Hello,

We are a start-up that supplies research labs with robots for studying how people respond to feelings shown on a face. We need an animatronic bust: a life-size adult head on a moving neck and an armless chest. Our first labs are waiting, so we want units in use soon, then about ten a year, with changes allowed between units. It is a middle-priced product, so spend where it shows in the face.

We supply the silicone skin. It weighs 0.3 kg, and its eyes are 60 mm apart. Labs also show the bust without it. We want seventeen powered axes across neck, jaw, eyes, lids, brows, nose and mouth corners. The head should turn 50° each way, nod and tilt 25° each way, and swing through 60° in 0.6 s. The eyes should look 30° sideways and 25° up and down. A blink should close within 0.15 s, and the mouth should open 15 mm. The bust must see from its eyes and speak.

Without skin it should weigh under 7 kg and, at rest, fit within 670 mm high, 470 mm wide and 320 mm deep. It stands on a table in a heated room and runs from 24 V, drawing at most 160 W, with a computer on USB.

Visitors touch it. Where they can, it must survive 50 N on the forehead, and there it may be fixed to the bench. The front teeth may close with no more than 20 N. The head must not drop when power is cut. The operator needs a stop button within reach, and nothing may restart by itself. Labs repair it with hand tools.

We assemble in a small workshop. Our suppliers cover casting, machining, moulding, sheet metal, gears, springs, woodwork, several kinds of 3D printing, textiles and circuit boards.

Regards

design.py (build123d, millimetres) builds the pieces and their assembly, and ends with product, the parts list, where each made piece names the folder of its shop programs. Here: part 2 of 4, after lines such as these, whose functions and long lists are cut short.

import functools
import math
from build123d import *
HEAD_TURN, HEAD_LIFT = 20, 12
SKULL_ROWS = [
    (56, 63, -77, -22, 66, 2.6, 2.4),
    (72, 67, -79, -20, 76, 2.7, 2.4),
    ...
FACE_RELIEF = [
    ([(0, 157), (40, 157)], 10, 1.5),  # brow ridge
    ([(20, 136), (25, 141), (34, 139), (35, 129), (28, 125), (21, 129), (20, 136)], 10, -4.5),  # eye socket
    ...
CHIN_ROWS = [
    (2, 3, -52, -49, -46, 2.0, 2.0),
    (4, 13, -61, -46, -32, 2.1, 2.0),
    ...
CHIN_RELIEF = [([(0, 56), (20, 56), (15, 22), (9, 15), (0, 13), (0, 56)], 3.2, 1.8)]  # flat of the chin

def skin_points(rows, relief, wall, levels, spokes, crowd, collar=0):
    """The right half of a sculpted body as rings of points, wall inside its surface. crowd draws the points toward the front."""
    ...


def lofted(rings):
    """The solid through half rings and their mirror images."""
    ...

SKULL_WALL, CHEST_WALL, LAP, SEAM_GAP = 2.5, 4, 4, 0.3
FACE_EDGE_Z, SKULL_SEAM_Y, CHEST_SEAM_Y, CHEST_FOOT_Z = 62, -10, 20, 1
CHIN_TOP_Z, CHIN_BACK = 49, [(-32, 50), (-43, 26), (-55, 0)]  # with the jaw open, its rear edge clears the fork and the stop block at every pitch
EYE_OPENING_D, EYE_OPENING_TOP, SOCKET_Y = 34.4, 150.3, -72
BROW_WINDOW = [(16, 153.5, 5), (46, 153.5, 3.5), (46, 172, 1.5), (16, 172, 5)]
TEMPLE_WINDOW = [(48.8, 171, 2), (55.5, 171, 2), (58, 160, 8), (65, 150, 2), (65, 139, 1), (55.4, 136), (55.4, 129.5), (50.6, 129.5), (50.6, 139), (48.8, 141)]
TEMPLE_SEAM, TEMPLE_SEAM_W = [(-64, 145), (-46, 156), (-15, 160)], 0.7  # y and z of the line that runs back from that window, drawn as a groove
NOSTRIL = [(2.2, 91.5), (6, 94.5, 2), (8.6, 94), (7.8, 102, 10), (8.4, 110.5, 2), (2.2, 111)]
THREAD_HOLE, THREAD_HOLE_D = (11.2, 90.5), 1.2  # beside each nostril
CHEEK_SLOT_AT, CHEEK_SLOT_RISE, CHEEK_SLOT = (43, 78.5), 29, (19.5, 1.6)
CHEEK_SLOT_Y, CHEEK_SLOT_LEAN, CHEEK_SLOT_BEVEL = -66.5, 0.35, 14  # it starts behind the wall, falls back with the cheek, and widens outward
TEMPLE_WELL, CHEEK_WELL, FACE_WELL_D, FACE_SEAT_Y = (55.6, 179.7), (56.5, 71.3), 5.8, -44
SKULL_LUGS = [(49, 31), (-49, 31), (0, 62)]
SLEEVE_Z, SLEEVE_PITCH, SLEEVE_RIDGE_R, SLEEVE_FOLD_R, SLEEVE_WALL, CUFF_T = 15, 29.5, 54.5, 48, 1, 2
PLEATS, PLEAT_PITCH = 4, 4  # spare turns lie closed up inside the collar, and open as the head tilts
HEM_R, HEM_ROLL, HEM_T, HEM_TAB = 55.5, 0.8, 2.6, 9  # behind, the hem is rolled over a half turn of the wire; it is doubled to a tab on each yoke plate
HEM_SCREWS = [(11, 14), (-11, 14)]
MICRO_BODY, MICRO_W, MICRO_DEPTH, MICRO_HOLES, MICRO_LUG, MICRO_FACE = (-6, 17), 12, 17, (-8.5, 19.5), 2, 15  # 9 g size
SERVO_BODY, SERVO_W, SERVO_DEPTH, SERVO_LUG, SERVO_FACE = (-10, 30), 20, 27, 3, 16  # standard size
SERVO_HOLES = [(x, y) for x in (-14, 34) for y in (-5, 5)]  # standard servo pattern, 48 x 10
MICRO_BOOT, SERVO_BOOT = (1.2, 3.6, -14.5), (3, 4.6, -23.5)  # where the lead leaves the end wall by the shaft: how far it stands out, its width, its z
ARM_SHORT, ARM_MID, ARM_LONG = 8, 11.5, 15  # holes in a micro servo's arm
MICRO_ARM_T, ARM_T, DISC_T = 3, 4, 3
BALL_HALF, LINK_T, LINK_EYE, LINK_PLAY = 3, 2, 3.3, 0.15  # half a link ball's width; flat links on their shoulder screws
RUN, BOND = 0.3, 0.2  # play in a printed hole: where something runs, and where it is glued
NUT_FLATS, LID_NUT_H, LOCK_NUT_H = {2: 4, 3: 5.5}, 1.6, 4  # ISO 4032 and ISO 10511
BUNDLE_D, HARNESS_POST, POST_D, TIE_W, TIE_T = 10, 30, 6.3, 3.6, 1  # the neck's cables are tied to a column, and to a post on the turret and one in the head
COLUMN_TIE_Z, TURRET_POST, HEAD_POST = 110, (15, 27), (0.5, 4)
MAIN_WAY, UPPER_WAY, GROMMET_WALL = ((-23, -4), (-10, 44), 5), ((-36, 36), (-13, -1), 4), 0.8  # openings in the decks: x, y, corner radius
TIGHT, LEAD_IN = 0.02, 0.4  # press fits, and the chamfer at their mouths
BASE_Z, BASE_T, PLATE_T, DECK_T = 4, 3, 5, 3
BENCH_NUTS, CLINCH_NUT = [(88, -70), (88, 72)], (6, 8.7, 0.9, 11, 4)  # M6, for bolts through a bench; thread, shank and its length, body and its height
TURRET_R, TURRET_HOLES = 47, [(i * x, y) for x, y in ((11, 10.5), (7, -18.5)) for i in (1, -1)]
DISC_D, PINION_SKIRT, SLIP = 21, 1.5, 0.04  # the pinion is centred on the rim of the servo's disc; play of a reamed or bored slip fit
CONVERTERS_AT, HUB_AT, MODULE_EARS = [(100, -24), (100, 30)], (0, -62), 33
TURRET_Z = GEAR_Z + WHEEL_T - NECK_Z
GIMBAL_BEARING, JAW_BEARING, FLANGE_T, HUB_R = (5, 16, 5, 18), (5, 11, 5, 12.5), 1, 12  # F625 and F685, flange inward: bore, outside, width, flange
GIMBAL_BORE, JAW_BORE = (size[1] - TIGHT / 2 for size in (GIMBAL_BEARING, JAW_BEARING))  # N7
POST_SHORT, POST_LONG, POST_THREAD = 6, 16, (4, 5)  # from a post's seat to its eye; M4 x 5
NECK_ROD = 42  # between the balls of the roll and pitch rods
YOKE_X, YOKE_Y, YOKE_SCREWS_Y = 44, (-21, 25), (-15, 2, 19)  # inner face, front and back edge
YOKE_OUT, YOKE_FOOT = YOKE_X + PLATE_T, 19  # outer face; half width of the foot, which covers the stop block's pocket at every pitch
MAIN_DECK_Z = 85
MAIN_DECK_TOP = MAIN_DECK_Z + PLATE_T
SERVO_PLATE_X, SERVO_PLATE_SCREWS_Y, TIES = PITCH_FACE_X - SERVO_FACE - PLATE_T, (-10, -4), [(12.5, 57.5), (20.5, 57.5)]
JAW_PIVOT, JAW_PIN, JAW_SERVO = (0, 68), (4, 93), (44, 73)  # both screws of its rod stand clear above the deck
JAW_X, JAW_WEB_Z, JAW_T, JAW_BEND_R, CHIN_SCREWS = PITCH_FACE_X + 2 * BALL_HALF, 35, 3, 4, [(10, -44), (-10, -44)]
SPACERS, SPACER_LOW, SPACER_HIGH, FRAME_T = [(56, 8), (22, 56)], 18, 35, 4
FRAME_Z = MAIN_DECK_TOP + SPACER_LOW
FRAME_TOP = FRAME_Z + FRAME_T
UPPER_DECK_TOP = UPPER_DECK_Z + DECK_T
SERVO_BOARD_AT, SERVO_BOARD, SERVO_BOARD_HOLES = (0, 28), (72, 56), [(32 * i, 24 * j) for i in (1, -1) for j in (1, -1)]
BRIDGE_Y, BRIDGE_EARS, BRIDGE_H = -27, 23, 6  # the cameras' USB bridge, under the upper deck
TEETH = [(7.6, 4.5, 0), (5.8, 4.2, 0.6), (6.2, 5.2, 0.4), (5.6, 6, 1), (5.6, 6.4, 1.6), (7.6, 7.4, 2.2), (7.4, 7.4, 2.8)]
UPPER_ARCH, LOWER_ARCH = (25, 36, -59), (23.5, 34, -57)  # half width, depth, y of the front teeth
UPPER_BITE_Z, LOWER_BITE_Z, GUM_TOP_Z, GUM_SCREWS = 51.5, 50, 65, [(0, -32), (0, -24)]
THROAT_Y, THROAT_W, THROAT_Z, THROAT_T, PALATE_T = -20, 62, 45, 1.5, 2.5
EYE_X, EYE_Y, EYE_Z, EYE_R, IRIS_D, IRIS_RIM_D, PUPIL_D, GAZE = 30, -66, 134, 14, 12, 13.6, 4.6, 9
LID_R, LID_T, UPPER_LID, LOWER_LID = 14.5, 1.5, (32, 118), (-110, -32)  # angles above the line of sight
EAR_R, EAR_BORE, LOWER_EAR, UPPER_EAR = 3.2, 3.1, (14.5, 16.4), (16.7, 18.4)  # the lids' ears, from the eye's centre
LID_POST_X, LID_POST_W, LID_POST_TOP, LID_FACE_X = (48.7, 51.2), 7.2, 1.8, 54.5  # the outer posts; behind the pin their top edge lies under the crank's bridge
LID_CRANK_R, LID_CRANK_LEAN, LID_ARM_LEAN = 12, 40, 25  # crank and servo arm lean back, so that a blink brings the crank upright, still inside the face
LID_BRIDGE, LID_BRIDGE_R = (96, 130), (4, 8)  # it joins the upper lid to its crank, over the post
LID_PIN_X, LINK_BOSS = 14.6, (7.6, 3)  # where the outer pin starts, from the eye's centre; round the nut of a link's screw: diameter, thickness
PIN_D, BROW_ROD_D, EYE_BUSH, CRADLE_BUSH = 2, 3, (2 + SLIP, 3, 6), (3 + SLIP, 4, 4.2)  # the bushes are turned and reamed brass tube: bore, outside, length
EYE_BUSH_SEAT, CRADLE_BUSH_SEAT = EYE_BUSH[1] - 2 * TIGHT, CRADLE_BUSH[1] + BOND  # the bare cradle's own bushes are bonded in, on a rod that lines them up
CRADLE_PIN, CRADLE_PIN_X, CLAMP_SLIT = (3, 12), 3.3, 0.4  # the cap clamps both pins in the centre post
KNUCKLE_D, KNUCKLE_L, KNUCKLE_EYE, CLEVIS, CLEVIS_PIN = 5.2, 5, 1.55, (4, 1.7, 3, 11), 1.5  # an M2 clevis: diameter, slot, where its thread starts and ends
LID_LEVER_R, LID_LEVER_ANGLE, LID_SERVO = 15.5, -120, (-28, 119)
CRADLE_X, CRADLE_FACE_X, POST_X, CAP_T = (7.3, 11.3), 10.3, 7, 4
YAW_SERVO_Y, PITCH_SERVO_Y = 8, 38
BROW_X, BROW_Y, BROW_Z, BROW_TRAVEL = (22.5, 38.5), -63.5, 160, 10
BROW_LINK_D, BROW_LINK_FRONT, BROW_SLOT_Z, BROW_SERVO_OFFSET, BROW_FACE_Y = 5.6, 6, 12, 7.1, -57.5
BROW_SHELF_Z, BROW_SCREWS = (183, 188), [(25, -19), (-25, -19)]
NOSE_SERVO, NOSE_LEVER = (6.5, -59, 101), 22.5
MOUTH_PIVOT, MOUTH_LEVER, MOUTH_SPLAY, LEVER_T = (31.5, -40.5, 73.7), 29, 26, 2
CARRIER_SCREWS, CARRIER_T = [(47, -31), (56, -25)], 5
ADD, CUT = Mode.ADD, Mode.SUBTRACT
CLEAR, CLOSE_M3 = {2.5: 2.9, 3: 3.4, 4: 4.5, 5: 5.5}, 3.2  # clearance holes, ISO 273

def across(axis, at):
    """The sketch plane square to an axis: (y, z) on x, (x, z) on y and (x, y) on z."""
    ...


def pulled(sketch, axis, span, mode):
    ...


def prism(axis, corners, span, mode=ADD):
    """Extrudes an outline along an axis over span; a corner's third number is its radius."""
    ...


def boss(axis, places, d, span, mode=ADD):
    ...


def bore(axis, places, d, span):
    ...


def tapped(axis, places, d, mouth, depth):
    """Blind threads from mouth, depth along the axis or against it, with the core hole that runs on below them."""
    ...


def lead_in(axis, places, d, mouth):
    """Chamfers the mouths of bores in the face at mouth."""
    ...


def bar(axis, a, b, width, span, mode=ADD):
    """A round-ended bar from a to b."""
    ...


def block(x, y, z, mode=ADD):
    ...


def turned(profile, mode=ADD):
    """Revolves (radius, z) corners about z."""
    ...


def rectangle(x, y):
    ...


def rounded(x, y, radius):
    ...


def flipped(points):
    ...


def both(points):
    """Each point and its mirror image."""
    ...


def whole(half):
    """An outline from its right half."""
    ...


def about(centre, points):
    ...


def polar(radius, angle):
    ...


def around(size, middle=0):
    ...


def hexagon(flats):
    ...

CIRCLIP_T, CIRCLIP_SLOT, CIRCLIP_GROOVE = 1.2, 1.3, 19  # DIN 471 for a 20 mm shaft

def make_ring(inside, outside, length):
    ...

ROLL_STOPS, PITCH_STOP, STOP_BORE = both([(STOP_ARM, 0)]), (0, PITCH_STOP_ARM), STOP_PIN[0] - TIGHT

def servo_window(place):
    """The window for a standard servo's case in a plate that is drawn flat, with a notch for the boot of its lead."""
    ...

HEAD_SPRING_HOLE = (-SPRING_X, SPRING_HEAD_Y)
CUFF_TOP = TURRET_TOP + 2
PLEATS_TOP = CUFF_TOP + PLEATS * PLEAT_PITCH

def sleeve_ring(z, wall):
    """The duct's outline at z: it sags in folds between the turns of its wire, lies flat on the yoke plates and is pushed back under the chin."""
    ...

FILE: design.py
def make_sleeve():
    """Bought flexible duct, cut to length and hemmed, with no wire behind the chin. Tied to the turret and screwed to the yoke plates, it follows the head as a bellows."""
    levels, lifted = range(PLEATS_TOP, SLEEVE_Z + 12, 2), Rot(-HEAD_LIFT, 0, 0)
    top = lambda y: SLEEVE_Z / polar(1, HEAD_LIFT)[0] - y * math.tan(math.radians(HEAD_LIFT))
    screws = [tuple((lifted * Pos(0, *screw)).position)[1:] for screw in HEM_SCREWS]
    folds = [(SLEEVE_RIDGE_R - CUFF_T if k % 2 else TURRET_R - TIGHT, CUFF_TOP + k * PLEAT_PITCH / 2) for k in range(2 * PLEATS + 1)]
    inside = [(TURRET_R - TIGHT, TURRET_Z), *folds, (TURRET_R - TIGHT, PLEATS_TOP + 2)]
    with BuildPart() as sleeve:
        add(Solid.make_loft([sleeve_ring(z, 0) for z in levels]))
        prism("x", [(-60, PLEATS_TOP + 1), (60, PLEATS_TOP + 1), (60, top(60)), (-60, top(-60))], (-60, 60), Mode.INTERSECT)
        add(Solid.make_loft([sleeve_ring(z, SLEEVE_WALL) for z in levels]), mode=CUT)
        turned([*inside, *((r + CUFF_T + TIGHT, z) for r, z in inside[::-1])])  # the pleats, and the doubled cuff, drawn tight over the turret plate
        for s in SIDES:
            bar("x", *screws, HEM_TAB, sorted((s * YOKE_OUT, s * (YOKE_OUT + HEM_T))))
        bore("x", screws, CLOSE_M3, (-60, 60))
    return sleeve.part


# ---------------------------------------------------------------- head frame
PITCH_SERVO_HOLES = about((0, NECK_ROD), SERVO_HOLES)
JAW_SERVO_HOLES = about(JAW_SERVO, flipped(SERVO_HOLES))
DECK_SCREWS = [*both([(YOKE_X + PLATE_T / 2, y) for y in YOKE_SCREWS_Y]), *((SERVO_PLATE_X + PLATE_T / 2, y) for y in SERVO_PLATE_SCREWS_Y)]
DECK_SCREW_D, DECK_THREAD = 2.5, 6.5  # in the edges of the upright plates
MAIN_DECK_TAPPED = [*both([*SPACERS, *CARRIER_SCREWS]), HEAD_POST]
YOKE_SEATS = [([(0, 0)], GIMBAL_BORE), ([JAW_PIVOT], JAW_BORE), ([PITCH_STOP], STOP_BORE)]  # the stop pin goes into the left plate
BRIDGE_HOLES = both([(BRIDGE_EARS, BRIDGE_Y)])
UPPER_DECK_TAPPED = [*BROW_SCREWS, *about(SERVO_BOARD_AT, SERVO_BOARD_HOLES), *BRIDGE_HOLES]


def make_yoke_plate():
    """Drawn flat: x is the head's y, y its z."""
    tip = -HUB_R * math.sqrt(2)
    with BuildPart() as plate:
        prism("z", [(-YOKE_FOOT, YOKE_FOOT + tip, 4), (0, tip, HUB_R), (YOKE_FOOT, YOKE_FOOT + tip, 4), (YOKE_FOOT, 21, 10), (YOKE_Y[1], 38, 10),
                    (YOKE_Y[1], MAIN_DECK_Z), (YOKE_Y[0], MAIN_DECK_Z), (YOKE_Y[0], 24, 10)], (0, PLATE_T))
        for places, d in YOKE_SEATS:
            bore("z", places, d, (0, PLATE_T))
            for face in (0, PLATE_T):
                lead_in("z", places, d, face)
        bore("z", TIES, CLEAR[3], (0, PLATE_T))
        bore("z", HEM_SCREWS, 3, (0, PLATE_T))
        tapped("y", [(y, PLATE_T / 2) for y in YOKE_SCREWS_Y], DECK_SCREW_D, MAIN_DECK_Z, -DECK_THREAD)
    return plate.part


def make_servo_plate():
    """Drawn flat like the yoke plates. It carries the pitch and jaw servos; with both rods unhooked and the jaw's arm turned down, it comes out backward with them and the tie bars."""
    with BuildPart() as plate:
        prism("z", [(-17.5, 27, 3), (38, 27, 3), (38, 58, 3), (62, 58, 3), (62, MAIN_DECK_Z), (-17.5, MAIN_DECK_Z)], (0, PLATE_T))
        servo_window(Plane((0, NECK_ROD, 0)))
        block((JAW_SERVO[0] - SERVO_BODY[1] - 0.3, JAW_SERVO[0] - SERVO_BODY[0] + 0.3), (JAW_SERVO[1] - SERVO_W / 2 - 0.3, MAIN_DECK_Z), (0, PLATE_T), CUT)
        bore("z", [*PITCH_SERVO_HOLES, *JAW_SERVO_HOLES], 3, (0, PLATE_T))
        bore("z", TIES, CLEAR[3], (0, PLATE_T))
        tapped("y", [(y, PLATE_T / 2) for y in SERVO_PLATE_SCREWS_Y], DECK_SCREW_D, MAIN_DECK_Z, -DECK_THREAD)
    return plate.part


def make_main_deck():
    span = (0, PLATE_T)
    with BuildPart() as deck:
        prism("z", whole([(8, -39, 3), (8, -16, 2), (42.5, -16, 2), (42.5, -37, 2), (61, -37, 3), (61, 22, 10), (52, 48, 20), (40, 63, 20), (12, 69, 12)]), span)
        prism("z", [(27.5, -10, 2), (42.5, -10, 1), (42.5, 47, 2), (38.5, 50.5, 2), (27.5, 50.5, 2)], span, CUT)  # for the jaw's rod
        prism("z", rounded(*MAIN_WAY), span, CUT)
        bore("z", DECK_SCREWS, CLEAR[DECK_SCREW_D], span)
        bore("z", [*SKULL_LUGS, *GUM_SCREWS], CLEAR[3], span)
        bore("z", MAIN_DECK_TAPPED, 3, span)
        bore("z", [HEAD_SPRING_HOLE], POST_THREAD[0], span)
    return deck.part


def make_upper_deck():
    with BuildPart() as deck:
        prism("z", whole([(47, -38, 3), (47, -8, 4), (61, 2, 4), (61, 14, 4), (38, 62, 6)]), (0, DECK_T))
        prism("z", rounded(*UPPER_WAY), (0, DECK_T), CUT)
        prism("z", rounded((-24, 24), (10, 46), 6), (0, DECK_T), CUT)
        bore("z", both(SPACERS), CLEAR[3], (0, DECK_T))
        bore("z", UPPER_DECK_TAPPED, 3, (0, DECK_T))
    return deck.part


# ---------------------------------------------------------------- skull
LUG_W, LUG_H, LUG_FLOOR, CHIN_ROOF = 11, 8, 3, 2.5  # round the lock nuts of the rear skull and the chin


@functools.cache
def skull_body(wall):
    return lofted(skin_points(SKULL_ROWS, FACE_RELIEF, wall, 91, 48, 0.7))


def skull_lap(wall, play):
    with BuildPart() as lap:
        add(skull_body(wall))
        block((-90, 90), (SKULL_SEAM_Y - LAP - play, SKULL_SEAM_Y + 2), (FACE_EDGE_Z + 2 - play, 221 + play), Mode.INTERSECT)
    return lap.part


def make_face_shell():
    wells, front = both([TEMPLE_WELL, CHEEK_WELL]), (-110, -50)
    with BuildPart() as hollow:
        add(skull_body(SKULL_WALL))
        bore("y", wells, FACE_WELL_D + 3.2, (-90, FACE_SEAT_Y))
        bore("y", both([(EYE_X, EYE_Z)]), EYE_OPENING_D + 2.4, (-90, SOCKET_Y))  # rims of the sockets
    with BuildPart() as grooves:
        prism("x", [*TEMPLE_SEAM, *about((0, TEMPLE_SEAM_W), TEMPLE_SEAM[::-1])], (-90, 90))
        add(skull_body(SKULL_WALL / 2 - 0.15), mode=CUT)
    with BuildPart() as shell:
        add(skull_body(0))
        block((-90, 90), (-110, SKULL_SEAM_Y), (FACE_EDGE_Z, 240), Mode.INTERSECT)
        add(hollow.part, mode=CUT)
        add(grooves.part, mode=CUT)
        add(skull_lap(SKULL_WALL / 2 - 0.15, SEAM_GAP), mode=CUT)  # rebate for the rear skull's lip
        with BuildSketch(across("y", front[0])) as openings:
            with Locations(*both([(EYE_X, EYE_Z)])):
                Circle(EYE_OPENING_D / 2)
            with Locations((0, EYE_OPENING_TOP)):
                Rectangle(120, 10, align=(Align.CENTER, Align.MIN), mode=CUT)
        pulled(openings.sketch, "y", front, CUT)
        bore("y", both([THREAD_HOLE]), THREAD_HOLE_D, front)
        bar("y", *both([(EYE_X + LID_PIN_X + CRADLE_PIN[1] - 1.4, EYE_Z)]), 4, (EYE_Y - 2, EYE_Y + 8), CUT)  # room for the ends of the lids' pins
        for window in (BROW_WINDOW, TEMPLE_WINDOW, NOSTRIL):
            prism("y", window, front, CUT)
            prism("y", flipped(window), front, CUT)
        for s in SIDES:
            along = sided(s, SLOT_WAY + BACK * CHEEK_SLOT_LEAN)
            with BuildSketch(Plane((s * CHEEK_SLOT_AT[0], CHEEK_SLOT_Y, CHEEK_SLOT_AT[1]), x_dir=along, z_dir=sided(s, AHEAD + SLOT_WAY * CHEEK_SLOT_LEAN))) as mouth:
                SlotOverall(*CHEEK_SLOT)
            extrude(mouth.sketch, 9, taper=-CHEEK_SLOT_BEVEL, mode=CUT)
        bore("y", wells, FACE_WELL_D, (-110, FACE_SEAT_Y - 3))
        bore("y", wells, CLEAR[2.5], (FACE_SEAT_Y - 4, FACE_SEAT_Y))
    return shell.part


def make_rear_skull():
    with BuildPart() as hollow:
        add(skull_body(SKULL_WALL))
        for x, y in SKULL_LUGS:
            bar("z", (x, y), (1.5 * x, y + 35 * (x == 0)), LUG_W, (MAIN_DECK_TOP, MAIN_DECK_TOP + LUG_H), CUT)
    with BuildPart() as shell:
        add(skull_body(0))
        block((-90, 90), (SKULL_SEAM_Y + SEAM_GAP, 110), (FACE_EDGE_Z, 240), Mode.INTERSECT)
        add(skull_lap(SKULL_WALL / 2 + 0.15, 0))
        add(hollow.part, mode=CUT)
        bore("z", SKULL_LUGS, CLEAR[3], (MAIN_DECK_TOP, MAIN_DECK_TOP + LUG_H))
        for lug in SKULL_LUGS:
            prism("z", about(lug, hexagon(NUT_FLATS[3] + BOND)), (MAIN_DECK_TOP + LUG_FLOOR, MAIN_DECK_TOP + LUG_H), CUT)
        for x in (-18, -9, 0, 9, 18):  # vents behind the servo board
            bar("y", (x, 150), (x, 172), 3, (80, 110), CUT)
    return shell.part


# ---------------------------------------------------------------- jaw and teeth
# Above its bend each arm lies behind the yoke plate at every opening, so that no gap closes between them.
JAW_ARM = [(-42, JAW_WEB_Z), (-30, JAW_WEB_Z), (-30, 45, 2), (-18, 45, 3), (-10, 62, 4), (6, 62, 4), (9, JAW_PIN[1] + 5, 4), (0, JAW_PIN[1] + 5, 4), (-5, 74, 4), (-36, 71, 4), (-42, 56, 6)]
JAW_WEB = [(30, -42), (16, -52, 4)]
JAW_BUSH_COLLAR, JAW_BUSH_BORE = YOKE_X - FLANGE_T - JAW_X - JAW_T, 3.1
JAW_BUSH_L = JAW_BUSH_COLLAR + JAW_BEARING[2] - 0.2  # the screw's flange clamps the bearing's inner ring
JAW_BUSH_PROFILE = [(3.3, 0), (3.3, JAW_BUSH_COLLAR), (2.49, JAW_BUSH_COLLAR), (2.49, JAW_BUSH_L - 0.3), (2.19, JAW_BUSH_L)]


def make_chin_shell():
    chin = lambda wall: lofted(skin_points(CHIN_ROWS, CHIN_RELIEF, wall, 28, 36, 0.5))
    with BuildPart() as hollow:
        add(chin(SKULL_WALL))
        for x, y in CHIN_SCREWS:
            bar("z", (x, y), (x, y - 30), LUG_W, (JAW_WEB_Z - 11, JAW_WEB_Z), CUT)
    with BuildPart() as shell:
        add(chin(0))
        prism("x", [*CHIN_BACK, (-90, 0), (-90, CHIN_BACK[0][1])], (-70, 70), Mode.INTERSECT)
        block((-70, 70), (-90, 0), (CHIN_TOP_Z, 70), CUT)
        add(hollow.part, mode=CUT)
        bore("z", CHIN_SCREWS, CLEAR[3], (JAW_WEB_Z - 9, JAW_WEB_Z))
        for x, y in CHIN_SCREWS:  # slots for the nuts, open at the back
            block(around(NUT_FLATS[3] + BOND, x), (y - 3.4, 0), (JAW_WEB_Z - CHIN_ROOF - LOCK_NUT_H - RUN, JAW_WEB_Z - CHIN_ROOF), CUT)
    return shell.part


def make_jaw_bracket():
    """One strip bent to a U. The right arm rises to the pin of the jaw's rod."""
    outer = JAW_X + JAW_T
    with BuildPart() as bracket:
        prism("y", whole([(outer, 100), (outer, JAW_WEB_Z, JAW_BEND_R + JAW_T)]), (-60, 15))
        prism("y", whole([(JAW_X, 100), (JAW_X, JAW_WEB_Z + JAW_T, JAW_BEND_R)]), (-60, 15), CUT)
        prism("x", JAW_ARM, (-outer, outer), Mode.INTERSECT)
        prism("z", whole([(JAW_WEB[0][0], -36), *JAW_WEB]), (JAW_WEB_Z, JAW_WEB_Z + JAW_T))
        block((-outer, 0), (-10, 15), (78, 100), CUT)
        bore("x", [JAW_PIVOT, JAW_PIN], 3, (-outer, outer))
        bore("z", CHIN_SCREWS, CLEAR[3], (JAW_WEB_Z, JAW_WEB_Z + JAW_T))
    return bracket.part


def make_jaw_bush():
    with BuildPart() as bush:
        turned([(JAW_BUSH_BORE / 2, 0), *JAW_BUSH_PROFILE, (JAW_BUSH_BORE / 2, JAW_BUSH_L)])
    return bush.part


def arch_point(arch, run):
    """The place and heading on the right half of a dental arch, run along it from the middle."""
    half, depth, front = arch
    point, turn = Vector(0, front), 0
    while run > 0:
        turn += 0.1
        ahead = Vector(half * math.sin(math.radians(turn)), front + depth * (1 - math.cos(math.radians(turn))))
        run, step, point = run - (ahead - point).length, ahead - point, ahead
    return point, math.degrees(math.atan2(step.Y, step.X))


def arch_band(arch, width, span, mode=ADD, end=-22):
    """Extrudes a band that follows a dental arch."""
    half, depth, front = arch
    with BuildSketch(Plane.XY.offset(span[0])) as band:
        with Locations((0, front + depth)):
            Ellipse(half + width[1], depth + width[1])
            Ellipse(half + width[0], depth + width[0], mode=CUT)
        with Locations((0, end)):
            Rectangle(100, 100, align=(Align.CENTER, Align.MIN), mode=CUT)
    pulled(band.sketch, "z", span, mode)


def tooth_row(arch, bite, way, height, narrow, play=0):
    """Crowns that grow from the bite and taper into the gum: fourteen upward (way 1), or twelve downward (-1)."""
    crowns, run = [], 0
    for width, thick, back in TEETH if way > 0 else TEETH[:-1]:
        width *= narrow
        (point, heading), run = arch_point(arch, run + width / 2), run + width
        shape = [(0, 0.8, 0.2 + thick / 22), (0.14, 1.02, 0.72), (0.4, 1.08, 1), (0.7, 1.03, 0.94), (1, 0.6, 0.6)]
        for side in (1, -1):
            planes = [Plane((side * point.X, point.Y, bite + way * (back + t * (height - back + play))), x_dir=(*polar(1, side * heading), 0), z_dir=(0, 0, 1)) for t, _, _ in shape]
            crowns.append(Solid.make_loft([Wire.make_ellipse(w * width / 2 + play, d * thick / 2 + play, plane) for plane, (_, w, d) in zip(planes, shape)]))
    return crowns


def make_upper_teeth():
    with BuildPart() as teeth:
        arch_band(UPPER_ARCH, (-1.2, 0.4), (UPPER_BITE_Z + 4.5, UPPER_BITE_Z + 8.5), end=-29)
        add(tooth_row(UPPER_ARCH, UPPER_BITE_Z, 1, 11, 1))
    return teeth.part


def make_lower_teeth():
    with BuildPart() as teeth:
        arch_band(LOWER_ARCH, (-1.2, 0.4), (LOWER_BITE_Z - 6.5, LOWER_BITE_Z - 4), end=-37)
        add(tooth_row(LOWER_ARCH, LOWER_BITE_Z, -1, 8, 0.9))
    return teeth.part


def make_upper_gum():
    with BuildPart() as gum:
        arch_band(UPPER_ARCH, (-5, 4.6), (UPPER_BITE_Z + 7.6, GUM_TOP_Z), end=-23.5)
        prism("z", whole([(11, -53), (22, -38), (23, -23.5)]), (GUM_TOP_Z - PALATE_T, GUM_TOP_Z))  # palate
        prism("z", rounded((-5, 5), (-36, -20), 3), (GUM_TOP_Z - PALATE_T, MAIN_DECK_Z))  # post up to the deck
        arch_band(UPPER_ARCH, (-1.3, 0.5), (UPPER_BITE_Z, UPPER_BITE_Z + 8.6), CUT, -28.9)
        add(tooth_row(UPPER_ARCH, UPPER_BITE_Z, 1, 11, 1, BOND / 2), mode=CUT)
        bore("z", GUM_SCREWS, 2.3, (GUM_TOP_Z - PALATE_T, MAIN_DECK_Z))
    return gum.part


def make_throat():
    """The dark wall behind the teeth."""
    top = GUM_TOP_Z - PALATE_T
    with BuildPart() as throat:
        prism("y", rounded(around(THROAT_W), (THROAT_Z, top), 3), (THROAT_Y, THROAT_Y + THROAT_T))
        prism("z", whole([(5, -36, 3), (14, THROAT_Y)]), (top - THROAT_T, top))
        bore("z", GUM_SCREWS, CLOSE_M3, (top - THROAT_T, top))
    return throat.part


def make_lower_gum():
    floor = JAW_WEB_Z + JAW_T
    with BuildPart() as gum:
        arch_band(LOWER_ARCH, (-5, 5), (floor, LOWER_BITE_Z - 5), end=-31)
        prism("z", whole([(11, -51), (20, -40), (21, -34)]), (floor, floor + 2.5))
        arch_band(LOWER_ARCH, (-1.5, 1), (LOWER_BITE_Z - 8.2, LOWER_BITE_Z), CUT, -36.9)  # a channel for the glue joins the sockets down to their floors
        add(tooth_row(LOWER_ARCH, LOWER_BITE_Z, -1, 8, 0.9, BOND / 2), mode=CUT)
        bore("z", CHIN_SCREWS, CLEAR[3], (floor, floor + 2.5))
        bore("z", CHIN_SCREWS, 6.4, (floor + 2.5, LOWER_BITE_Z))
    return gum.part


# ---------------------------------------------------------------- servo seats in the head's frame
def seat(face, shaft, along, height=MICRO_FACE):
    """A servo's place, from the point where its arm's face meets its axis, the way its shaft points and the way its body lies."""
    return Plane(Vector(face) - Vector(shaft) * height, x_dir=along, z_dir=shaft)


def sided(side, v):
    x, y, z = v
    return Vector(side * x, y, z)


SIDES, AHEAD, BACK, UP, DOWN, OUT = (1, -1), Vector(0, -1, 0), Vector(0, 1, 0), Vector(0, 0, 1), Vector(0, 0, -1), Vector(1, 0, 0)
SLOT_WAY = Vector(polar(1, CHEEK_SLOT_RISE)[0], 0, polar(1, CHEEK_SLOT_RISE)[1])
BROWS = [(side, x) for side in SIDES for x in BROW_X]
NOSE_SEATS = [seat(sided(s, NOSE_SERVO), OUT * -s, DOWN) for s in SIDES]
MOUTH_SEATS = [seat(sided(s, MOUTH_PIVOT), (s * SLOT_WAY.Z, 0, -SLOT_WAY.X), sided(s, BACK + SLOT_WAY / 4).normalized()) for s in SIDES]
LID_SEATS = [seat((s * LID_FACE_X, *LID_SERVO), OUT * s, BACK) for s in SIDES]
EYE_SEATS = [seat((s * EYE_X, YAW_SERVO_Y, EYE_Z - BALL_HALF), UP, BACK) for s in SIDES]
CRADLE_SEAT = seat((CRADLE_FACE_X, PITCH_SERVO_Y, EYE_Z), OUT, AHEAD)

BROW_SEATS = [seat((s * (x - BROW_SERVO_OFFSET), BROW_FACE_Y, BROW_Z + BROW_SLOT_Z), AHEAD, DOWN) for s, x in BROWS]


def servo_wall(place, thickness=5):
    """The wall that a micro servo's lugs are screwed to."""
    with Locations(place):
        block((MICRO_HOLES[0] - 3, MICRO_HOLES[1] + 3), around(MICRO_W + 5), (-thickness, 0))


def servo_room(place, free=8, side=0):
    """The window for a micro servo's case, the room for its lugs and the pilot holes of its two screws. Open to one side, it takes the servo with its lead."""
    width = (-MICRO_W / 2 - 0.25 - 3 * (side < 0), MICRO_W / 2 + 0.25 + 3 * (side > 0))
    with Locations(place):
        block((MICRO_BODY[0] - 0.25, MICRO_BODY[1] + 0.25), width, (-MICRO_DEPTH - 0.5, 0), CUT)
        block((MICRO_HOLES[0] - 2.3, MICRO_HOLES[1] + 2.3), width, (0, free), CUT)
        with Locations(*[(x, 0, -3) for x in MICRO_HOLES]):
            Cylinder(0.85, 6, mode=CUT)


def make_right_carrier():
    """Holds the nose servo and the mouth servo of one side, and takes the face shell's cheek screw."""
    top = MAIN_DECK_TOP + CARRIER_T
    with BuildPart() as carrier:
        servo_wall(NOSE_SEATS[0])
        servo_wall(MOUTH_SEATS[0])
        prism("z", [(29, -50), (42, -50), (50, FACE_SEAT_Y), (61, FACE_SEAT_Y), (61, -20, 3), (29, -20)], (MAIN_DECK_TOP, top))
        bar("y", CHEEK_WELL, (CHEEK_WELL[0], top - 4.5), 8, (FACE_SEAT_Y, -37.5))
        wall = NOSE_SEATS[0].origin
        prism("y", [(wall.X, MAIN_DECK_TOP), (40, MAIN_DECK_TOP), (40, top), (wall.X + 5, wall.Z + 11.5), (wall.X, wall.Z + 11.5)], (wall.Y + MICRO_W / 2, wall.Y + 11))  # buttress
        servo_room(NOSE_SEATS[0], side=NOSE_SEATS[0].y_dir.dot(AHEAD))
        servo_room(MOUTH_SEATS[0], 24, -MOUTH_SEATS[0].y_dir.X)
        bore("z", CARRIER_SCREWS, CLEAR[3], (MAIN_DECK_TOP, top))
        bore("y", [CHEEK_WELL], 3.5, (FACE_SEAT_Y, -37.5))
    return carrier.part


def make_left_carrier():
    with BuildPart() as carrier:
        add(mirror(make_right_carrier(), Plane.YZ, mode=Mode.PRIVATE))
    return carrier.part


def lever(length):
    """A flat lever that is screwed to a servo's arm; the skin's anchor is tied to the eye at its tip."""
    with BuildPart() as flat:
        bar("z", (ARM_SHORT, 0), (ARM_LONG, 0), 6.4, (0, LEVER_T))
        bar("z", (ARM_LONG, 0), (length, 0), 4.4, (0, LEVER_T))
        bore("z", [(ARM_SHORT, 0), (ARM_LONG, 0)], 2.2, (0, LEVER_T))
        bore("z", [(length, 0)], 1.5, (0, LEVER_T))
    return flat.part


def make_nose_lever():
    return lever(NOSE_LEVER)


def make_mouth_lever():
    return lever(MOUTH_LEVER)


# ---------------------------------------------------------------- eyes and lids; the lids and the eyeball are drawn about the eye's centre
LID_LEVER = (-polar(LID_LEVER_R, LID_LEVER_ANGLE)[0], polar(LID_LEVER_R, LID_LEVER_ANGLE)[1])  # y and z of the lower lid's pin
LID_CRANK = polar(LID_CRANK_R, 90 - LID_CRANK_LEAN)  # and of the upper lid's
LID_LINK_ENDS, CRANK_LINK_ENDS = ([*about((EYE_Y, EYE_Z), [pin]), *about(LID_SERVO, [polar(arm, 90 - LID_ARM_LEAN)])] for pin, arm in ((LID_LEVER, ARM_SHORT), (LID_CRANK, ARM_LONG)))
LID_LINK_L, CRANK_LINK_EYES = math.dist(*LID_LINK_ENDS), [(0, 0), (math.dist(*CRANK_LINK_ENDS), 0)]
LID_PIN_SEAT = CRADLE_PIN[0] - 2 * TIGHT
LID_LINK_STEP = LID_FACE_X - EYE_X - LOWER_EAR[1]
CRADLE_LINK_EYES, REAMED_EYE = [(0, 0), (PITCH_SERVO_Y - EYE_Y, 0)], 3 + SLIP
IRIS_SEAT_Y, CAMERA_W, CAMERA_Y = -11.4, 6, (-10.6, -6.6)
EYE_SERVO_SLIDE = 13.5  # an eye's servo is lowered so far inward, and slid home


def make_eye_frame():
    split = EYE_Z - CLAMP_SLIT / 2
    with BuildPart() as frame:
        prism("z", whole([(LID_POST_X[1], -46), (LID_POST_X[1], -4), (61, 2, 3), (61, 14, 3), (40, 34, 6), (28, 61, 4)]), (FRAME_Z, FRAME_TOP))
        prism("z", rounded((-19, 19), (-36, 10), 5), (FRAME_Z, FRAME_TOP), CUT)  # for the harness and the leads from below
        # the centre post, whose saddles take the cradle's pins
        block((-POST_X, POST_X), (EYE_Y - 4, -44), (FRAME_Z, FRAME_TOP))
        prism("x", [(EYE_Y - 4, FRAME_TOP), (EYE_Y + 18, FRAME_TOP), (EYE_Y + 4, FRAME_TOP + 8), (EYE_Y + 4, split), (EYE_Y - 4, split)], (-POST_X, POST_X))
        for s in SIDES:
            bore("x", [(EYE_Y, EYE_Z)], CRADLE_PIN[0], sorted((s * CRADLE_PIN_X, s * POST_X)))
            # the outer posts, which hold the lids' outer pins
            post, arm = sorted(s * x for x in LID_POST_X), (EYE_Z - LID_POST_W / 2, EYE_Z + LID_POST_TOP)
            block((s * (LID_POST_X[1] - 6), s * LID_POST_X[1]), (-46, -40.5), (FRAME_TOP, arm[1]))
            block((s * (LID_POST_X[1] - 4.5), s * LID_POST_X[1]), (EYE_Y + EAR_R + 1, -46), arm)
            block(post, (EYE_Y, -46), arm)
            boss("x", [(EYE_Y, EYE_Z)], LID_POST_W, post)
            bore("x", [(EYE_Y, EYE_Z)], LID_PIN_SEAT, post)
        bore("z", [(0, EYE_Y)], 1.7, (EYE_Z - 8, EYE_Z))
        for place in (*LID_SEATS, *EYE_SEATS, CRADLE_SEAT):
            servo_wall(place)
        block((CRADLE_SEAT.origin.X - 5, CRADLE_SEAT.origin.X), (PITCH_SERVO_Y - MICRO_HOLES[1] - 3, PITCH_SERVO_Y - MICRO_HOLES[0] + 3), (FRAME_TOP, EYE_Z))
        for place in (*LID_SEATS, CRADLE_SEAT):
            servo_room(place, side=place.y_dir.Z)
        for s, place in zip(SIDES, EYE_SEATS):
            servo_room(place, side=s)
            block((s * (EYE_X - EYE_SERVO_SLIDE - MICRO_W / 2 - 0.5), s * EYE_X), [YAW_SERVO_Y + y for y in (MICRO_BODY[0] - 0.25, MICRO_BODY[1] + 0.25)], (FRAME_Z, FRAME_TOP), CUT)
        bore("z", both(SPACERS), CLEAR[3], (FRAME_Z, FRAME_TOP))
    return frame.part


def make_cradle_cap():
    """Drawn about the pins' axis. Its screw clamps them in the centre post."""
    span = (CLAMP_SLIT / 2, CAP_T)
    with BuildPart() as cap:
        prism("z", rounded((-POST_X, POST_X), (-4, 4), 1), span)
        for s in SIDES:
            bore("x", [(0, 0)], CRADLE_PIN[0], sorted((s * CRADLE_PIN_X, s * POST_X)))
        bore("z", [(0, 0)], 2.5, span)
    return cap.part


def make_eye_cradle():
    """Drawn about the middle between the eyes. Two bows reach round the lids, and a finger goes into each eyeball from behind."""
    with BuildPart() as cradle:
        with BuildSketch(Plane.XY.offset(-2)) as plan:
            with Locations(*both([(EYE_X, 0)])):
                Circle(23.5)
                Circle(LID_R + LID_T + 0.8, mode=CUT)
            with Locations((0, 11.5)):
                Rectangle(26, 8)
            Rectangle(2 * EYE_X + 3.6, 30, align=(Align.CENTER, Align.MIN), mode=Mode.INTERSECT)
        pulled(plan.sketch, "z", (-2, 2), ADD)
        block(around(2 * CRADLE_X[0]), (0, 7.5), (-2, 2), CUT)  # room for the centre post
        for s in SIDES:
            prism("z", [(s * x, y) for x, y in ((10.5, 0), (10.5, 4), (15.5, 9), (15.5, 0))], (-2, 2), CUT)  # and for the lids' ears
            boss("x", [(0, 0)], 7.2, sorted(s * x for x in CRADLE_X))
            block(around(3.6, s * EYE_X), (0, 21), (-1.5, 1.5))
        boss("z", both([(EYE_X, 0)]), 5.6, around(EYE_BUSH[2]))
        bar("x", (0, 0), (0, -ARM_LONG), 6, (CRADLE_X[0], CRADLE_FACE_X))  # lever for the pitch link
        bore("z", both([(EYE_X, 0)]), EYE_BUSH_SEAT, around(EYE_BUSH[2]))
        bore("x", [(0, 0)], CRADLE_BUSH_SEAT, (-CRADLE_X[1], CRADLE_X[1]))
        bore("x", [(0, -ARM_LONG)], 3, (CRADLE_X[0], CRADLE_FACE_X))
    return cradle.part


def make_eye_bush():
    """One is the eye's bearing in the cradle, and one the sleeve that its knuckle turns on."""
    return make_ring(*EYE_BUSH)


def make_cradle_bush():
    return make_ring(*CRADLE_BUSH)


def make_eye_knuckle():
    """With the clevis on its tongue it is a universal joint: the eye pitches further than a ball link tilts."""
    with BuildPart() as knuckle:
        boss("z", [(0, 0)], KNUCKLE_D, around(EYE_BUSH[2] - 0.2))
        bar("x", (0, 0), (KNUCKLE_L, 0), 3.8, around(CLEVIS[1] - 0.2))
        bore("z", [(0, 0)], EYE_BUSH[1] + SLIP, around(EYE_BUSH[2]))
        bore("x", [(KNUCKLE_L, 0)], KNUCKLE_EYE, around(CLEVIS[1]))
    return knuckle.part


def make_eyeball():
    with BuildPart() as hollow:
        Sphere(EYE_R - 1.4, rotation=(90, 0, 0))
        boss("y", [(0, 0)], 2 * (EYE_R - 1), (1, 4))  # the mouth is eased for the rod
        block((-20, 20), (-20, -5.5), (-20, 20), CUT)
        bore("z", [(0, 0)], 5, (3.2, 20))
        bore("z", [(0, 0)], 5, (-20, -3.2))
        with Locations((ARM_SHORT, 0)):
            add(knuckle_pillar(), mode=CUT)
    with BuildPart() as eye:
        Sphere(EYE_R, rotation=(90, 0, 0))
        block((-20, 20), (2.6, 20), (-20, 20), CUT)  # open at the back
        add(hollow.part, mode=CUT)
        bore("y", [(0, 0)], IRIS_D + BOND, (-20, IRIS_SEAT_Y))
        bore("y", [(0, 0)], IRIS_RIM_D, (-20, IRIS_SEAT_Y - 0.6))
        bore("y", [(0, 0)], PUPIL_D + BOND, (-20, CAMERA_Y[0]))
        block(around(CAMERA_W + BOND), (CAMERA_Y[0], -5), around(CAMERA_W + BOND), CUT)  # the camera comes from behind with its lead
        bore("z", [(0, 0)], PIN_D - TIGHT, (-20, 20))  # right through, so that the pin can be pushed out
        bore("z", [(ARM_SHORT, 0)], 1.6, (-9, 0))
        bar("z", (ARM_SHORT, 0), (ARM_SHORT, 4), 4.4, (BALL_HALF, 20), CUT)  # way for the knuckle's screw, under a lid
    return eye.part


def knuckle_pillar():
    with BuildPart() as pillar:
        turned([(0, -BALL_HALF), (2.1, -BALL_HALF), (2.4, -BALL_HALF - 2), (2.4, -20), (0, -20)])
    return pillar.part


def lid_sector(angles, radius=30):
    """A wedge about x between two angles above the line of sight."""
    return [(0, 0), *((-polar(radius, a)[0], polar(radius, a)[1]) for a in (angles[0], sum(angles) / 2, angles[1]))]


def lid_shell(angles):
    with BuildPart() as shell:
        Sphere(LID_R + LID_T, rotation=(0, 90, 0))
        Sphere(LID_R, rotation=(0, 90, 0), mode=CUT)
        prism("x", lid_sector(angles), (-20, 20), Mode.INTERSECT)
    return shell.part


def link_boss(pin, face):
    """A boss for a link's shoulder screw. The shoulder bears on face, and draws a nut against the floor of a pocket in the far side."""
    d, thick = LINK_BOSS
    boss("x", [pin], d, (face - thick, face))
    bore("x", [pin], 2 + BOND, (face - thick, face))
    prism("x", about(pin, hexagon(NUT_FLATS[2] + BOND)), (face - thick, face - thick + LID_NUT_H), CUT)


def make_right_upper_lid():
    """One print with its crank, which stands outside the post."""
    crank = (LID_FACE_X - EYE_X - LINK_BOSS[1], LID_FACE_X - EYE_X)
    with BuildPart() as over_post:
        boss("x", [(0, 0)], 2 * LID_BRIDGE_R[1], (0, crank[1]))
        bore("x", [(0, 0)], 2 * LID_BRIDGE_R[0], (0, crank[0]))
        prism("x", lid_sector(LID_BRIDGE), (0, crank[1]), Mode.INTERSECT)
        Sphere(LID_R + LID_T / 2, rotation=(0, 90, 0), mode=CUT)
    with BuildPart() as bridges:  # they step out over the lower lid's ears
        with BuildSketch() as section:
            Polygon((13.4, 6), (13.4, 7), (15.5, 6), (UPPER_EAR[1], 3.6), (UPPER_EAR[1], 2.5), (UPPER_EAR[0], 2.5), (UPPER_EAR[0], 3.6), (14.4, 3.6), align=None)
            mirror(about=Plane.YZ)
        revolve(section.sketch, Axis.X)
        prism("x", lid_sector(UPPER_LID), (-20, 20), Mode.INTERSECT)
    with BuildPart() as lid:
        add(lid_shell(UPPER_LID))
        bore("x", [(0, 0)], 2 * EAR_R + 0.9, (-20, 20))
        add(bridges.part)
        for s in SIDES:
            boss("x", [(0, 0)], 2 * EAR_R, sorted(s * x for x in UPPER_EAR))
        add(over_post.part)
        bar("x", (0, 0), LID_CRANK, 2 * EAR_R, crank)
        link_boss(LID_CRANK, crank[1])
        bore("x", [(0, 0)], EAR_BORE, (-20, crank[1]))
    return lid.part


def make_right_lower_lid():
    with BuildPart() as lid:
        add(lid_shell(LOWER_LID))
        for s in SIDES:
            boss("x", [(0, 0)], 2 * EAR_R, sorted(s * x for x in LOWER_EAR))
        bar("x", (0, 0), LID_LEVER, 6, LOWER_EAR)  # lever for its link
        link_boss(LID_LEVER, LOWER_EAR[1])
        bore("x", [(0, 0)], EAR_BORE, (-20, 20))
    return lid.part


def make_left_upper_lid():
    with BuildPart() as lid:
        add(mirror(make_right_upper_lid(), Plane.YZ, mode=Mode.PRIVATE))
    return lid.part


def make_left_lower_lid():
    with BuildPart() as lid:
        add(mirror(make_right_lower_lid(), Plane.YZ, mode=Mode.PRIVATE))
    return lid.part


def make_lid_link():
    """Cranked round the outer post, with a rib under its long leg."""
    with BuildPart() as link:
        bar("z", (0, 0), (3.2, 0), 5.6, (0, LINK_T))
        bar("z", (6, 0), (LID_LINK_L, 0), 5.6, (LID_LINK_STEP, LID_LINK_STEP + LINK_T))
        block((3, 6), around(5.6), (0, LID_LINK_STEP + LINK_T))
        prism("y", [(6, LID_LINK_STEP - 3), (LID_LINK_L - 8, LID_LINK_STEP), (6, LID_LINK_STEP)], around(5.6))
        bore("z", [(0, 0), (LID_LINK_L, 0)], LINK_EYE, (0, LID_LINK_STEP + LINK_T))
    return link.part


def flat_link(eyes):
    with BuildPart() as link:
        bar("z", *eyes, 4, (0, LINK_T))
        boss("z", eyes, 6.4, (0, LINK_T))
        bore("z", eyes, REAMED_EYE, (0, LINK_T))
    return link.part


def make_crank_link():
    return flat_link(CRANK_LINK_EYES)


def make_cradle_link():
    return flat_link(CRADLE_LINK_EYES)


# ---------------------------------------------------------------- brows
def make_brow_carrier():
    wall = (BROW_SEATS[0].origin.Y, BROW_SEATS[0].origin.Y + 5)
    rods = both([(x, BROW_Y) for x in BROW_X])
    with BuildPart() as carrier:
        block((-43, 43), wall, (UPPER_DECK_TOP, BROW_SHELF_Z[1]))
        prism("z", rounded((-43, 43), (wall[0], -14), 2), (UPPER_DECK_TOP, UPPER_DECK_TOP + FRAME_T))
        prism("z", whole([(42, BROW_Y - 3.2, 2.5), (43, wall[0])]), BROW_SHELF_Z)
        for s in SIDES:
            prism("x", [(wall[1], UPPER_DECK_TOP), (-17, UPPER_DECK_TOP), (-17, UPPER_DECK_TOP + FRAME_T), (wall[1], BROW_SHELF_Z[0])], sorted((s * 40, s * 43)))
            bar("y", (s * 44, TEMPLE_WELL[1]), (s * TEMPLE_WELL[0], TEMPLE_WELL[1]), 8, (FACE_SEAT_Y, wall[1]))  # wing for the temple screw
        for place in BROW_SEATS:
            servo_room(place)
        # One window takes all four servos: each goes in at the middle, where its lead has a notch, and is slid aside.
        shaft = BROW_SEATS[0].origin.Z
        block(around(2 * BROW_SEATS[1].origin.X), wall, (shaft - MICRO_BODY[1] - 0.25, shaft - MICRO_BODY[0] + 0.25), CUT)
        block(around(MICRO_BOOT[1] + 2), wall, (shaft, shaft - MICRO_BODY[0] + MICRO_BOOT[0] + 1.5), CUT)
        bore("z", rods, BROW_ROD_D + BOND, BROW_SHELF_Z)
        bore("z", [*BROW_SCREWS, *BRIDGE_HOLES], CLEAR[3], (UPPER_DECK_TOP, UPPER_DECK_TOP + FRAME_T))  # the bridge's screws end in the second pair
        bore("y", both([TEMPLE_WELL]), 3.5, (FACE_SEAT_Y, wall[1]))
    return carrier.part


def make_brow_link():
    """Slides on its rod; the pin on the servo's arm runs in the open groove at its back. The origin is on the rod, level with the brow bar's screw."""
    back = BROW_FACE_Y - BROW_Y - 0.3
    with BuildPart() as link:
        r, top = BROW_LINK_D / 2, BROW_SLOT_Z + 4.4
        turned([(0, -2.8), (r - 0.3, -2.8), (r - 0.3, 5), (r, 5), (r, top - 0.8), (r - 0.6, top), (0, top)])
        boss("y", [(0, 0)], 5.4, (-BROW_LINK_FRONT, 0))
        prism("y", rounded(around(7.6), around(7, BROW_SLOT_Z), 1), (1.8, back))
        block((-5, 5), (back - 2.1, back), around(HEADS["ISO4762"][2][0] + RUN, BROW_SLOT_Z), CUT)
        bore("z", [(0, 0)], BROW_ROD_D + RUN, (-3, top))
        bore("y", [(0, 0)], 3, (-BROW_LINK_FRONT, 3.5 - BROW_LINK_FRONT))
    return link.part


def make_brow_bar():
    """The skin's brow is bonded to it. It is pinned to the inner link and slotted on the outer one."""
    span = BROW_X[1] - BROW_X[0]
    reach = math.hypot(span, BROW_TRAVEL) + 0.2
    with BuildPart() as brow:
        with BuildSketch() as outline:
            with BuildLine():
                ThreePointArc((-1.8, 2.6), (reach / 2, 5.4), (reach + 1.8, 2.6))
                ThreePointArc((reach + 1.8, 2.6), (reach + 3.1, -0.8), (reach, -3.1))
                Line((reach, -3.1), (0, -3.1))
                ThreePointArc((0, -3.1), (-3.1, -0.8), (-1.8, 2.6))
            make_face()
        extrude(outline.sketch, LINK_T, dir=(0, 0, 1))
        bore("z", [(0, 0)], LINK_EYE, (0, LINK_T))
        bar("z", (span - 0.2, 0), (reach, 0), LINK_EYE, (0, LINK_T), CUT)
    return brow.part


# ---------------------------------------------------------------- bought parts, drawn simply
HEADS = {"ISO4762": {2: (3.8, 2), 2.5: (4.5, 2.5), 3: (5.5, 3), 4: (7, 4)}, "ISO7380": {3: (5.7, 1.65), 4: (7.6, 2.2), 5: (9.5, 2.75)},
         "ISO7045": {2: (4, 1.6)}, "ISO10642": {3: (6.72, 1.86)}, "TAPPING": {2: (3.8, 1.6), 2.2: (4.2, 1.8), 2.9: (5.5, 2.4)}}


def make_screw(standard, d, length):
    head, high = HEADS[standard][d]
    crown = {"ISO4762": [(d / 2, 0), (head / 2, 0), (head / 2, 0.9 * high), (head / 2 - 0.1 * high, high)], "ISO10642": [(d / 2, -high), (head / 2, 0)]}
    crown = crown.get(standard, [(d / 2, 0), (head / 2, 0), (head / 2, 0.25 * high), (0.42 * head, 0.7 * high), (0.28 * head, high)])
    tip, top = (0.4 * d, 0.8 * d) if standard == "TAPPING" else (0.12 * d, 0.12 * d), crown[-1][1]
    with BuildPart() as screw:
        turned([(0, -length), (d / 2 - tip[0], -length), (d / 2, tip[1] - length), *crown, (0, top)])
        if standard in ("ISO7045", "TAPPING"):
            block(around(0.5 * head), around(0.5), (top - 0.9, top), CUT)
            block(around(0.5), around(0.5 * head), (top - 0.9, top), CUT)
        else:
            prism("z", [polar(d * (0.46 if standard == "ISO4762" else 0.37), 60 * k) for k in range(6)], (top - 0.55 * high, top), CUT)
    return screw.part


def make_flanged_screw(length):
    with BuildPart() as screw:
        turned([(0, -length), (1.15, -length), (1.5, 0.35 - length), (1.5, 0), (3.45, 0), (3.45, 0.7), (2.6, 0.7), (1.6, 1.65), (0, 1.65)])
        prism("z", hexagon(2), (0.6, 1.65), CUT)
    return screw.part


SHOULDER_L = LINK_T + 2 * LINK_PLAY


def make_shoulder_screw():
    with BuildPart() as screw:
        turned([(0, -3), (1, -3), (1, 0), (1.5, 0), (1.5, SHOULDER_L), (2.25, SHOULDER_L), (2.25, SHOULDER_L + 1.4), (0, SHOULDER_L + 1.4)])
        prism("z", [polar(0.85, 60 * k) for k in range(6)], (SHOULDER_L + 0.4, SHOULDER_L + 1.4), CUT)
    return screw.part


def make_insert(d, length):
    with BuildPart() as insert:
        turned(rectangle((d / 2, d / 2 + 0.5), (-length, 0)))
    return insert.part


def make_pin(d, length, start=0):
    with BuildPart() as pin:
        turned([(0, start), (0.4 * d, start), (d / 2, start + 0.1 * d), (d / 2, start + length - 0.1 * d), (0.4 * d, start + length), (0, start + length)])
    return pin.part


def make_spacer(length, stud):
    """M3 hexagon spacer; with a stud below, or tapped at both ends."""
    with BuildPart() as spacer:
        prism("z", [polar(POST_D / 2, 60 * k) for k in range(6)], (0, length))
        bore("z", [(0, 0)], 3, (length - spacer_thread(length), length))
        boss("z", [(0, 0)], 3, (-stud, 0) if stud else (0, spacer_thread(length)), ADD if stud else CUT)
    return spacer.part


def spacer_thread(length):
    return min(length - 1, 8)


def make_spring_post(height):
    """A stud with a flat eye for a spring's hook, height above its seat."""
    with BuildPart() as post:
        boss("z", [(0, 0)], POST_THREAD[0], (-POST_THREAD[1], 0))
        prism("z", hexagon(7), (0, 2))
        boss("z", [(0, 0)], 5.6, (0, height - 2.5))
        prism("y", [(-2.6, height - 2.5), (2.6, height - 2.5), (2.6, height + 2.8, 2.4), (-2.6, height + 2.8, 2.4)], around(2))
        bore("y", [(0, height)], 2.4, around(2))
    return post.part


def make_clinch_nut():
    d, shank, deep, body, high = CLINCH_NUT
    with BuildPart() as nut:
        turned([(d / 2, -deep), (shank / 2, -deep), (shank / 2, 0), (body / 2, 0), (body / 2, high), (d / 2, high)])
    return nut.part


def make_nut(d, locking=False):
    with BuildPart() as nut:
        prism("z", hexagon(NUT_FLATS[d]), (0, 0.8 * d))
        if locking:
            turned([(0, 0.8 * d), (2.6, 0.8 * d), (2.6, LOCK_NUT_H - 0.4), (2.2, LOCK_NUT_H), (0, LOCK_NUT_H)])
        bore("z", [(0, 0)], d, (0, LOCK_NUT_H))
    return nut.part


def make_bearing_ring(size, outer):
    split = size[0] + 0.32 * (size[1] - size[0])
    return make_ring(split + 0.2, size[1], size[2]) if outer else make_ring(size[0], split, size[2])


def make_flanged_ring(size):
    with BuildPart() as ring:
        add(make_bearing_ring(size, True))
        turned(rectangle((size[1] / 2, size[3] / 2), (0, FLANGE_T)))
    return ring.part


def make_circlip(inside, outside, gap):
    with BuildPart() as clip:
        turned(rectangle((inside / 2, outside / 2), (0, CIRCLIP_T)))
        block((0, outside), around(gap), (0, CIRCLIP_T), CUT)
    return clip.part


def make_foot():
    with BuildPart() as foot:
        turned([(0, 0), (10, 0), (8.4, -BASE_Z), (0, -BASE_Z)])
    return foot.part


def make_cable_tie():
    inside = TURRET_R + CUFF_T
    with BuildPart() as tie:
        turned(rectangle((inside, inside + 1.2), (0, 4.8)))
        block(around(6), (inside + 0.5, inside + 5), (0, 4.8))
    return tie.part


def make_harness_tie(post):
    """A cable tie round a post of that diameter, and round the bundle that lies on its +x side."""
    span = (post + BUNDLE_D) / 2
    angle = math.degrees(math.acos((post - BUNDLE_D) / 2 / span))
    with BuildPart() as tie:
        block((span - 2.2, span + 2.2), (BUNDLE_D / 2, BUNDLE_D / 2 + 4), (0, TIE_W))
        for wall, mode in ((TIE_T, ADD), (0, CUT)):
            (a, b), (c, d) = polar(post / 2 + wall, angle), polar(BUNDLE_D / 2 + wall, angle)
            prism("z", [(a, -b), (span + c, -d), (span + c, d), (a, b)], (0, TIE_W), mode)
            boss("z", [(0, 0)], post + 2 * wall, (0, TIE_W), mode)
            boss("z", [(span, 0)], BUNDLE_D + 2 * wall, (0, TIE_W), mode)
    return tie.part


def make_grommet(x, y, radius, deck):
    """Rubber edging round an opening in a deck."""
    grown = lambda by: rounded((x[0] - by, x[1] + by), (y[0] - by, y[1] + by), radius + by)
    with BuildPart() as grommet:
        prism("z", grown(0), (0, deck))
        for lip in ((-1, 0), (deck, deck + 1)):
            prism("z", grown(GROMMET_WALL), lip)
        prism("z", grown(-GROMMET_WALL), (-1, deck + 1), CUT)
    return grommet.part


def lead_boot(end, proud, width, z):
    bar("z", (end + width / 2 - proud, 0), (end + width, 0), width, around(width, z))


def make_micro_servo():
    with BuildPart() as case:
        prism("z", rounded(MICRO_BODY, around(MICRO_W), 0.8), (-MICRO_DEPTH, 6))
        block((MICRO_HOLES[0] - 2, MICRO_HOLES[1] + 2), around(MICRO_W), (0, MICRO_LUG))
        boss("z", [(0, 0)], 11.6, (6, 10))
        boss("z", [(6.5, 0)], 5.5, (6, 10))
        lead_boot(MICRO_BODY[0], *MICRO_BOOT)
        bore("z", [(x, 0) for x in MICRO_HOLES], 2.4, (0, MICRO_LUG))
        bore("z", [(0, 0)], 4.9, (5, 10))
    return case.part


def make_micro_arm(holes):
    """The output shaft with its aluminium arm and centre screw."""
    with BuildPart() as arm:
        turned([(0, 5.1), (2.4, 5.1), (2.4, 10.1), (3.5, 10.1), (3.5, MICRO_FACE), (2.3, MICRO_FACE), (2.3, MICRO_FACE - 1.2), (1.9, MICRO_FACE - 1.2), (1.6, MICRO_FACE), (0, MICRO_FACE)])
        bar("z", (4.6, 0), (holes[-1], 0), 4.6, (MICRO_FACE - MICRO_ARM_T, MICRO_FACE))
        bore("z", [(r, 0) for r in holes], 2, (MICRO_FACE - MICRO_ARM_T, MICRO_FACE))
    return arm.part


def make_standard_servo():
    with BuildPart() as case:
        prism("z", rounded(SERVO_BODY, around(SERVO_W), 1.5), (-SERVO_DEPTH, 10))
        prism("z", rounded((SERVO_BODY[0] - 7, SERVO_BODY[1] + 7), around(SERVO_W - 1), 1.5), (0, SERVO_LUG))
        boss("z", [(0, 0)], 13, (10, 11.5))
        lead_boot(SERVO_BODY[0], *SERVO_BOOT)
        bore("z", SERVO_HOLES, CLEAR[3], (0, SERVO_LUG))
        bore("z", [(0, 0)], 6, (5, 11.5))
    return case.part


def make_standard_output(holes):
    """The 25-tooth output shaft with its aluminium arm (two holes) or disc (four) and centre screw."""
    face = (SERVO_FACE - (DISC_T if len(holes) == 4 else ARM_T), SERVO_FACE)
    with BuildPart() as output:
        turned([(0, 5.1), (2.95, 5.1), (2.95, 11.6), (5, 11.6), (5, SERVO_FACE), (0, SERVO_FACE)])
        if len(holes) == 4:
            boss("z", [(0, 0)], DISC_D, face)
        else:
            bar("z", (0, 0), holes[-1], 8, face)
        bore("z", holes, 3, face)
        turned(rectangle((2.5, 2.9), (SERVO_FACE - 1.5, SERVO_FACE)), CUT)
    return output.part


# Ball links by thread: ball, its neck, the ring's outside and width, the shank's diameter, where its thread starts and ends.
BALL_LINKS = {2: (4.8, 2.9, 7, 2.7, 4, 5.5, 12), 3: (6.6, 4.6, 10, 4, 5.4, 7, 16)}


def make_link_ball(d):
    with BuildPart() as ball:
        Sphere(BALL_LINKS[d][0] / 2)
        block((-5, 5), (-5, 5), (-BALL_HALF, BALL_HALF), Mode.INTERSECT)
        boss("z", [(0, 0)], BALL_LINKS[d][1], (-BALL_HALF, BALL_HALF))
        bore("z", [(0, 0)], d + 0.1, (-BALL_HALF, BALL_HALF))
    return ball.part


def make_link_socket(d):
    ball, _, ring, width, shank, start, end = BALL_LINKS[d]
    with BuildPart() as socket:
        boss("z", [(0, 0)], ring, around(width))
        with BuildSketch() as section:
            Polygon((ball / 2 + 0.3, 0), (ball / 2 + 0.3, width / 2 - 0.1), (start - 0.5, shank / 2), (end, shank / 2), (end, d / 2), (start, d / 2), (start, 0), align=None)
        revolve(section.sketch, Axis.X)
        Sphere(ball / 2 + 0.04, mode=CUT)
    return socket.part


def make_clevis():
    """Its pin stands on z, and the rod goes toward +x."""
    d, slot, start, end = CLEVIS
    with BuildPart() as clevis:
        boss("x", [(0, 0)], d, (-d / 2, end))
        bar("z", (0, 0), (end, 0), d + 0.1, around(d + 1), Mode.INTERSECT)
        block((-d, start - 0.5), around(d + 1), around(slot), CUT)
        bore("x", [(0, 0)], 2, (start, end))
        bore("z", [(0, 0)], CLEVIS_PIN - TIGHT, around(d + 1))
    return clevis.part


def make_iris():
    with BuildPart() as iris:
        Sphere(EYE_R + 0.1, rotation=(90, 0, 0))
        boss("y", [(0, 0)], IRIS_D, (-20, IRIS_SEAT_Y), Mode.INTERSECT)
        bore("y", [(0, 0)], PUPIL_D, (-20, 0))
    return iris.part


def make_camera():
    with BuildPart() as camera:
        block(around(CAMERA_W), CAMERA_Y, around(CAMERA_W))
        boss("y", [(0, 0)], PUPIL_D - 0.1, (0.2 - EYE_R, CAMERA_Y[0]))
    return camera.part


def make_module(width, height, ears=MODULE_EARS):
    """A cased converter, hub or bridge with two ears."""
    with BuildPart() as module:
        prism("z", rounded(around(2 * ears - 10), around(width), 2), (0, height))
        bar("z", (-ears, 0), (ears, 0), 10, (0, 2))
        bore("z", both([(ears, 0)]), CLEAR[3], (0, 2))
    return module.part
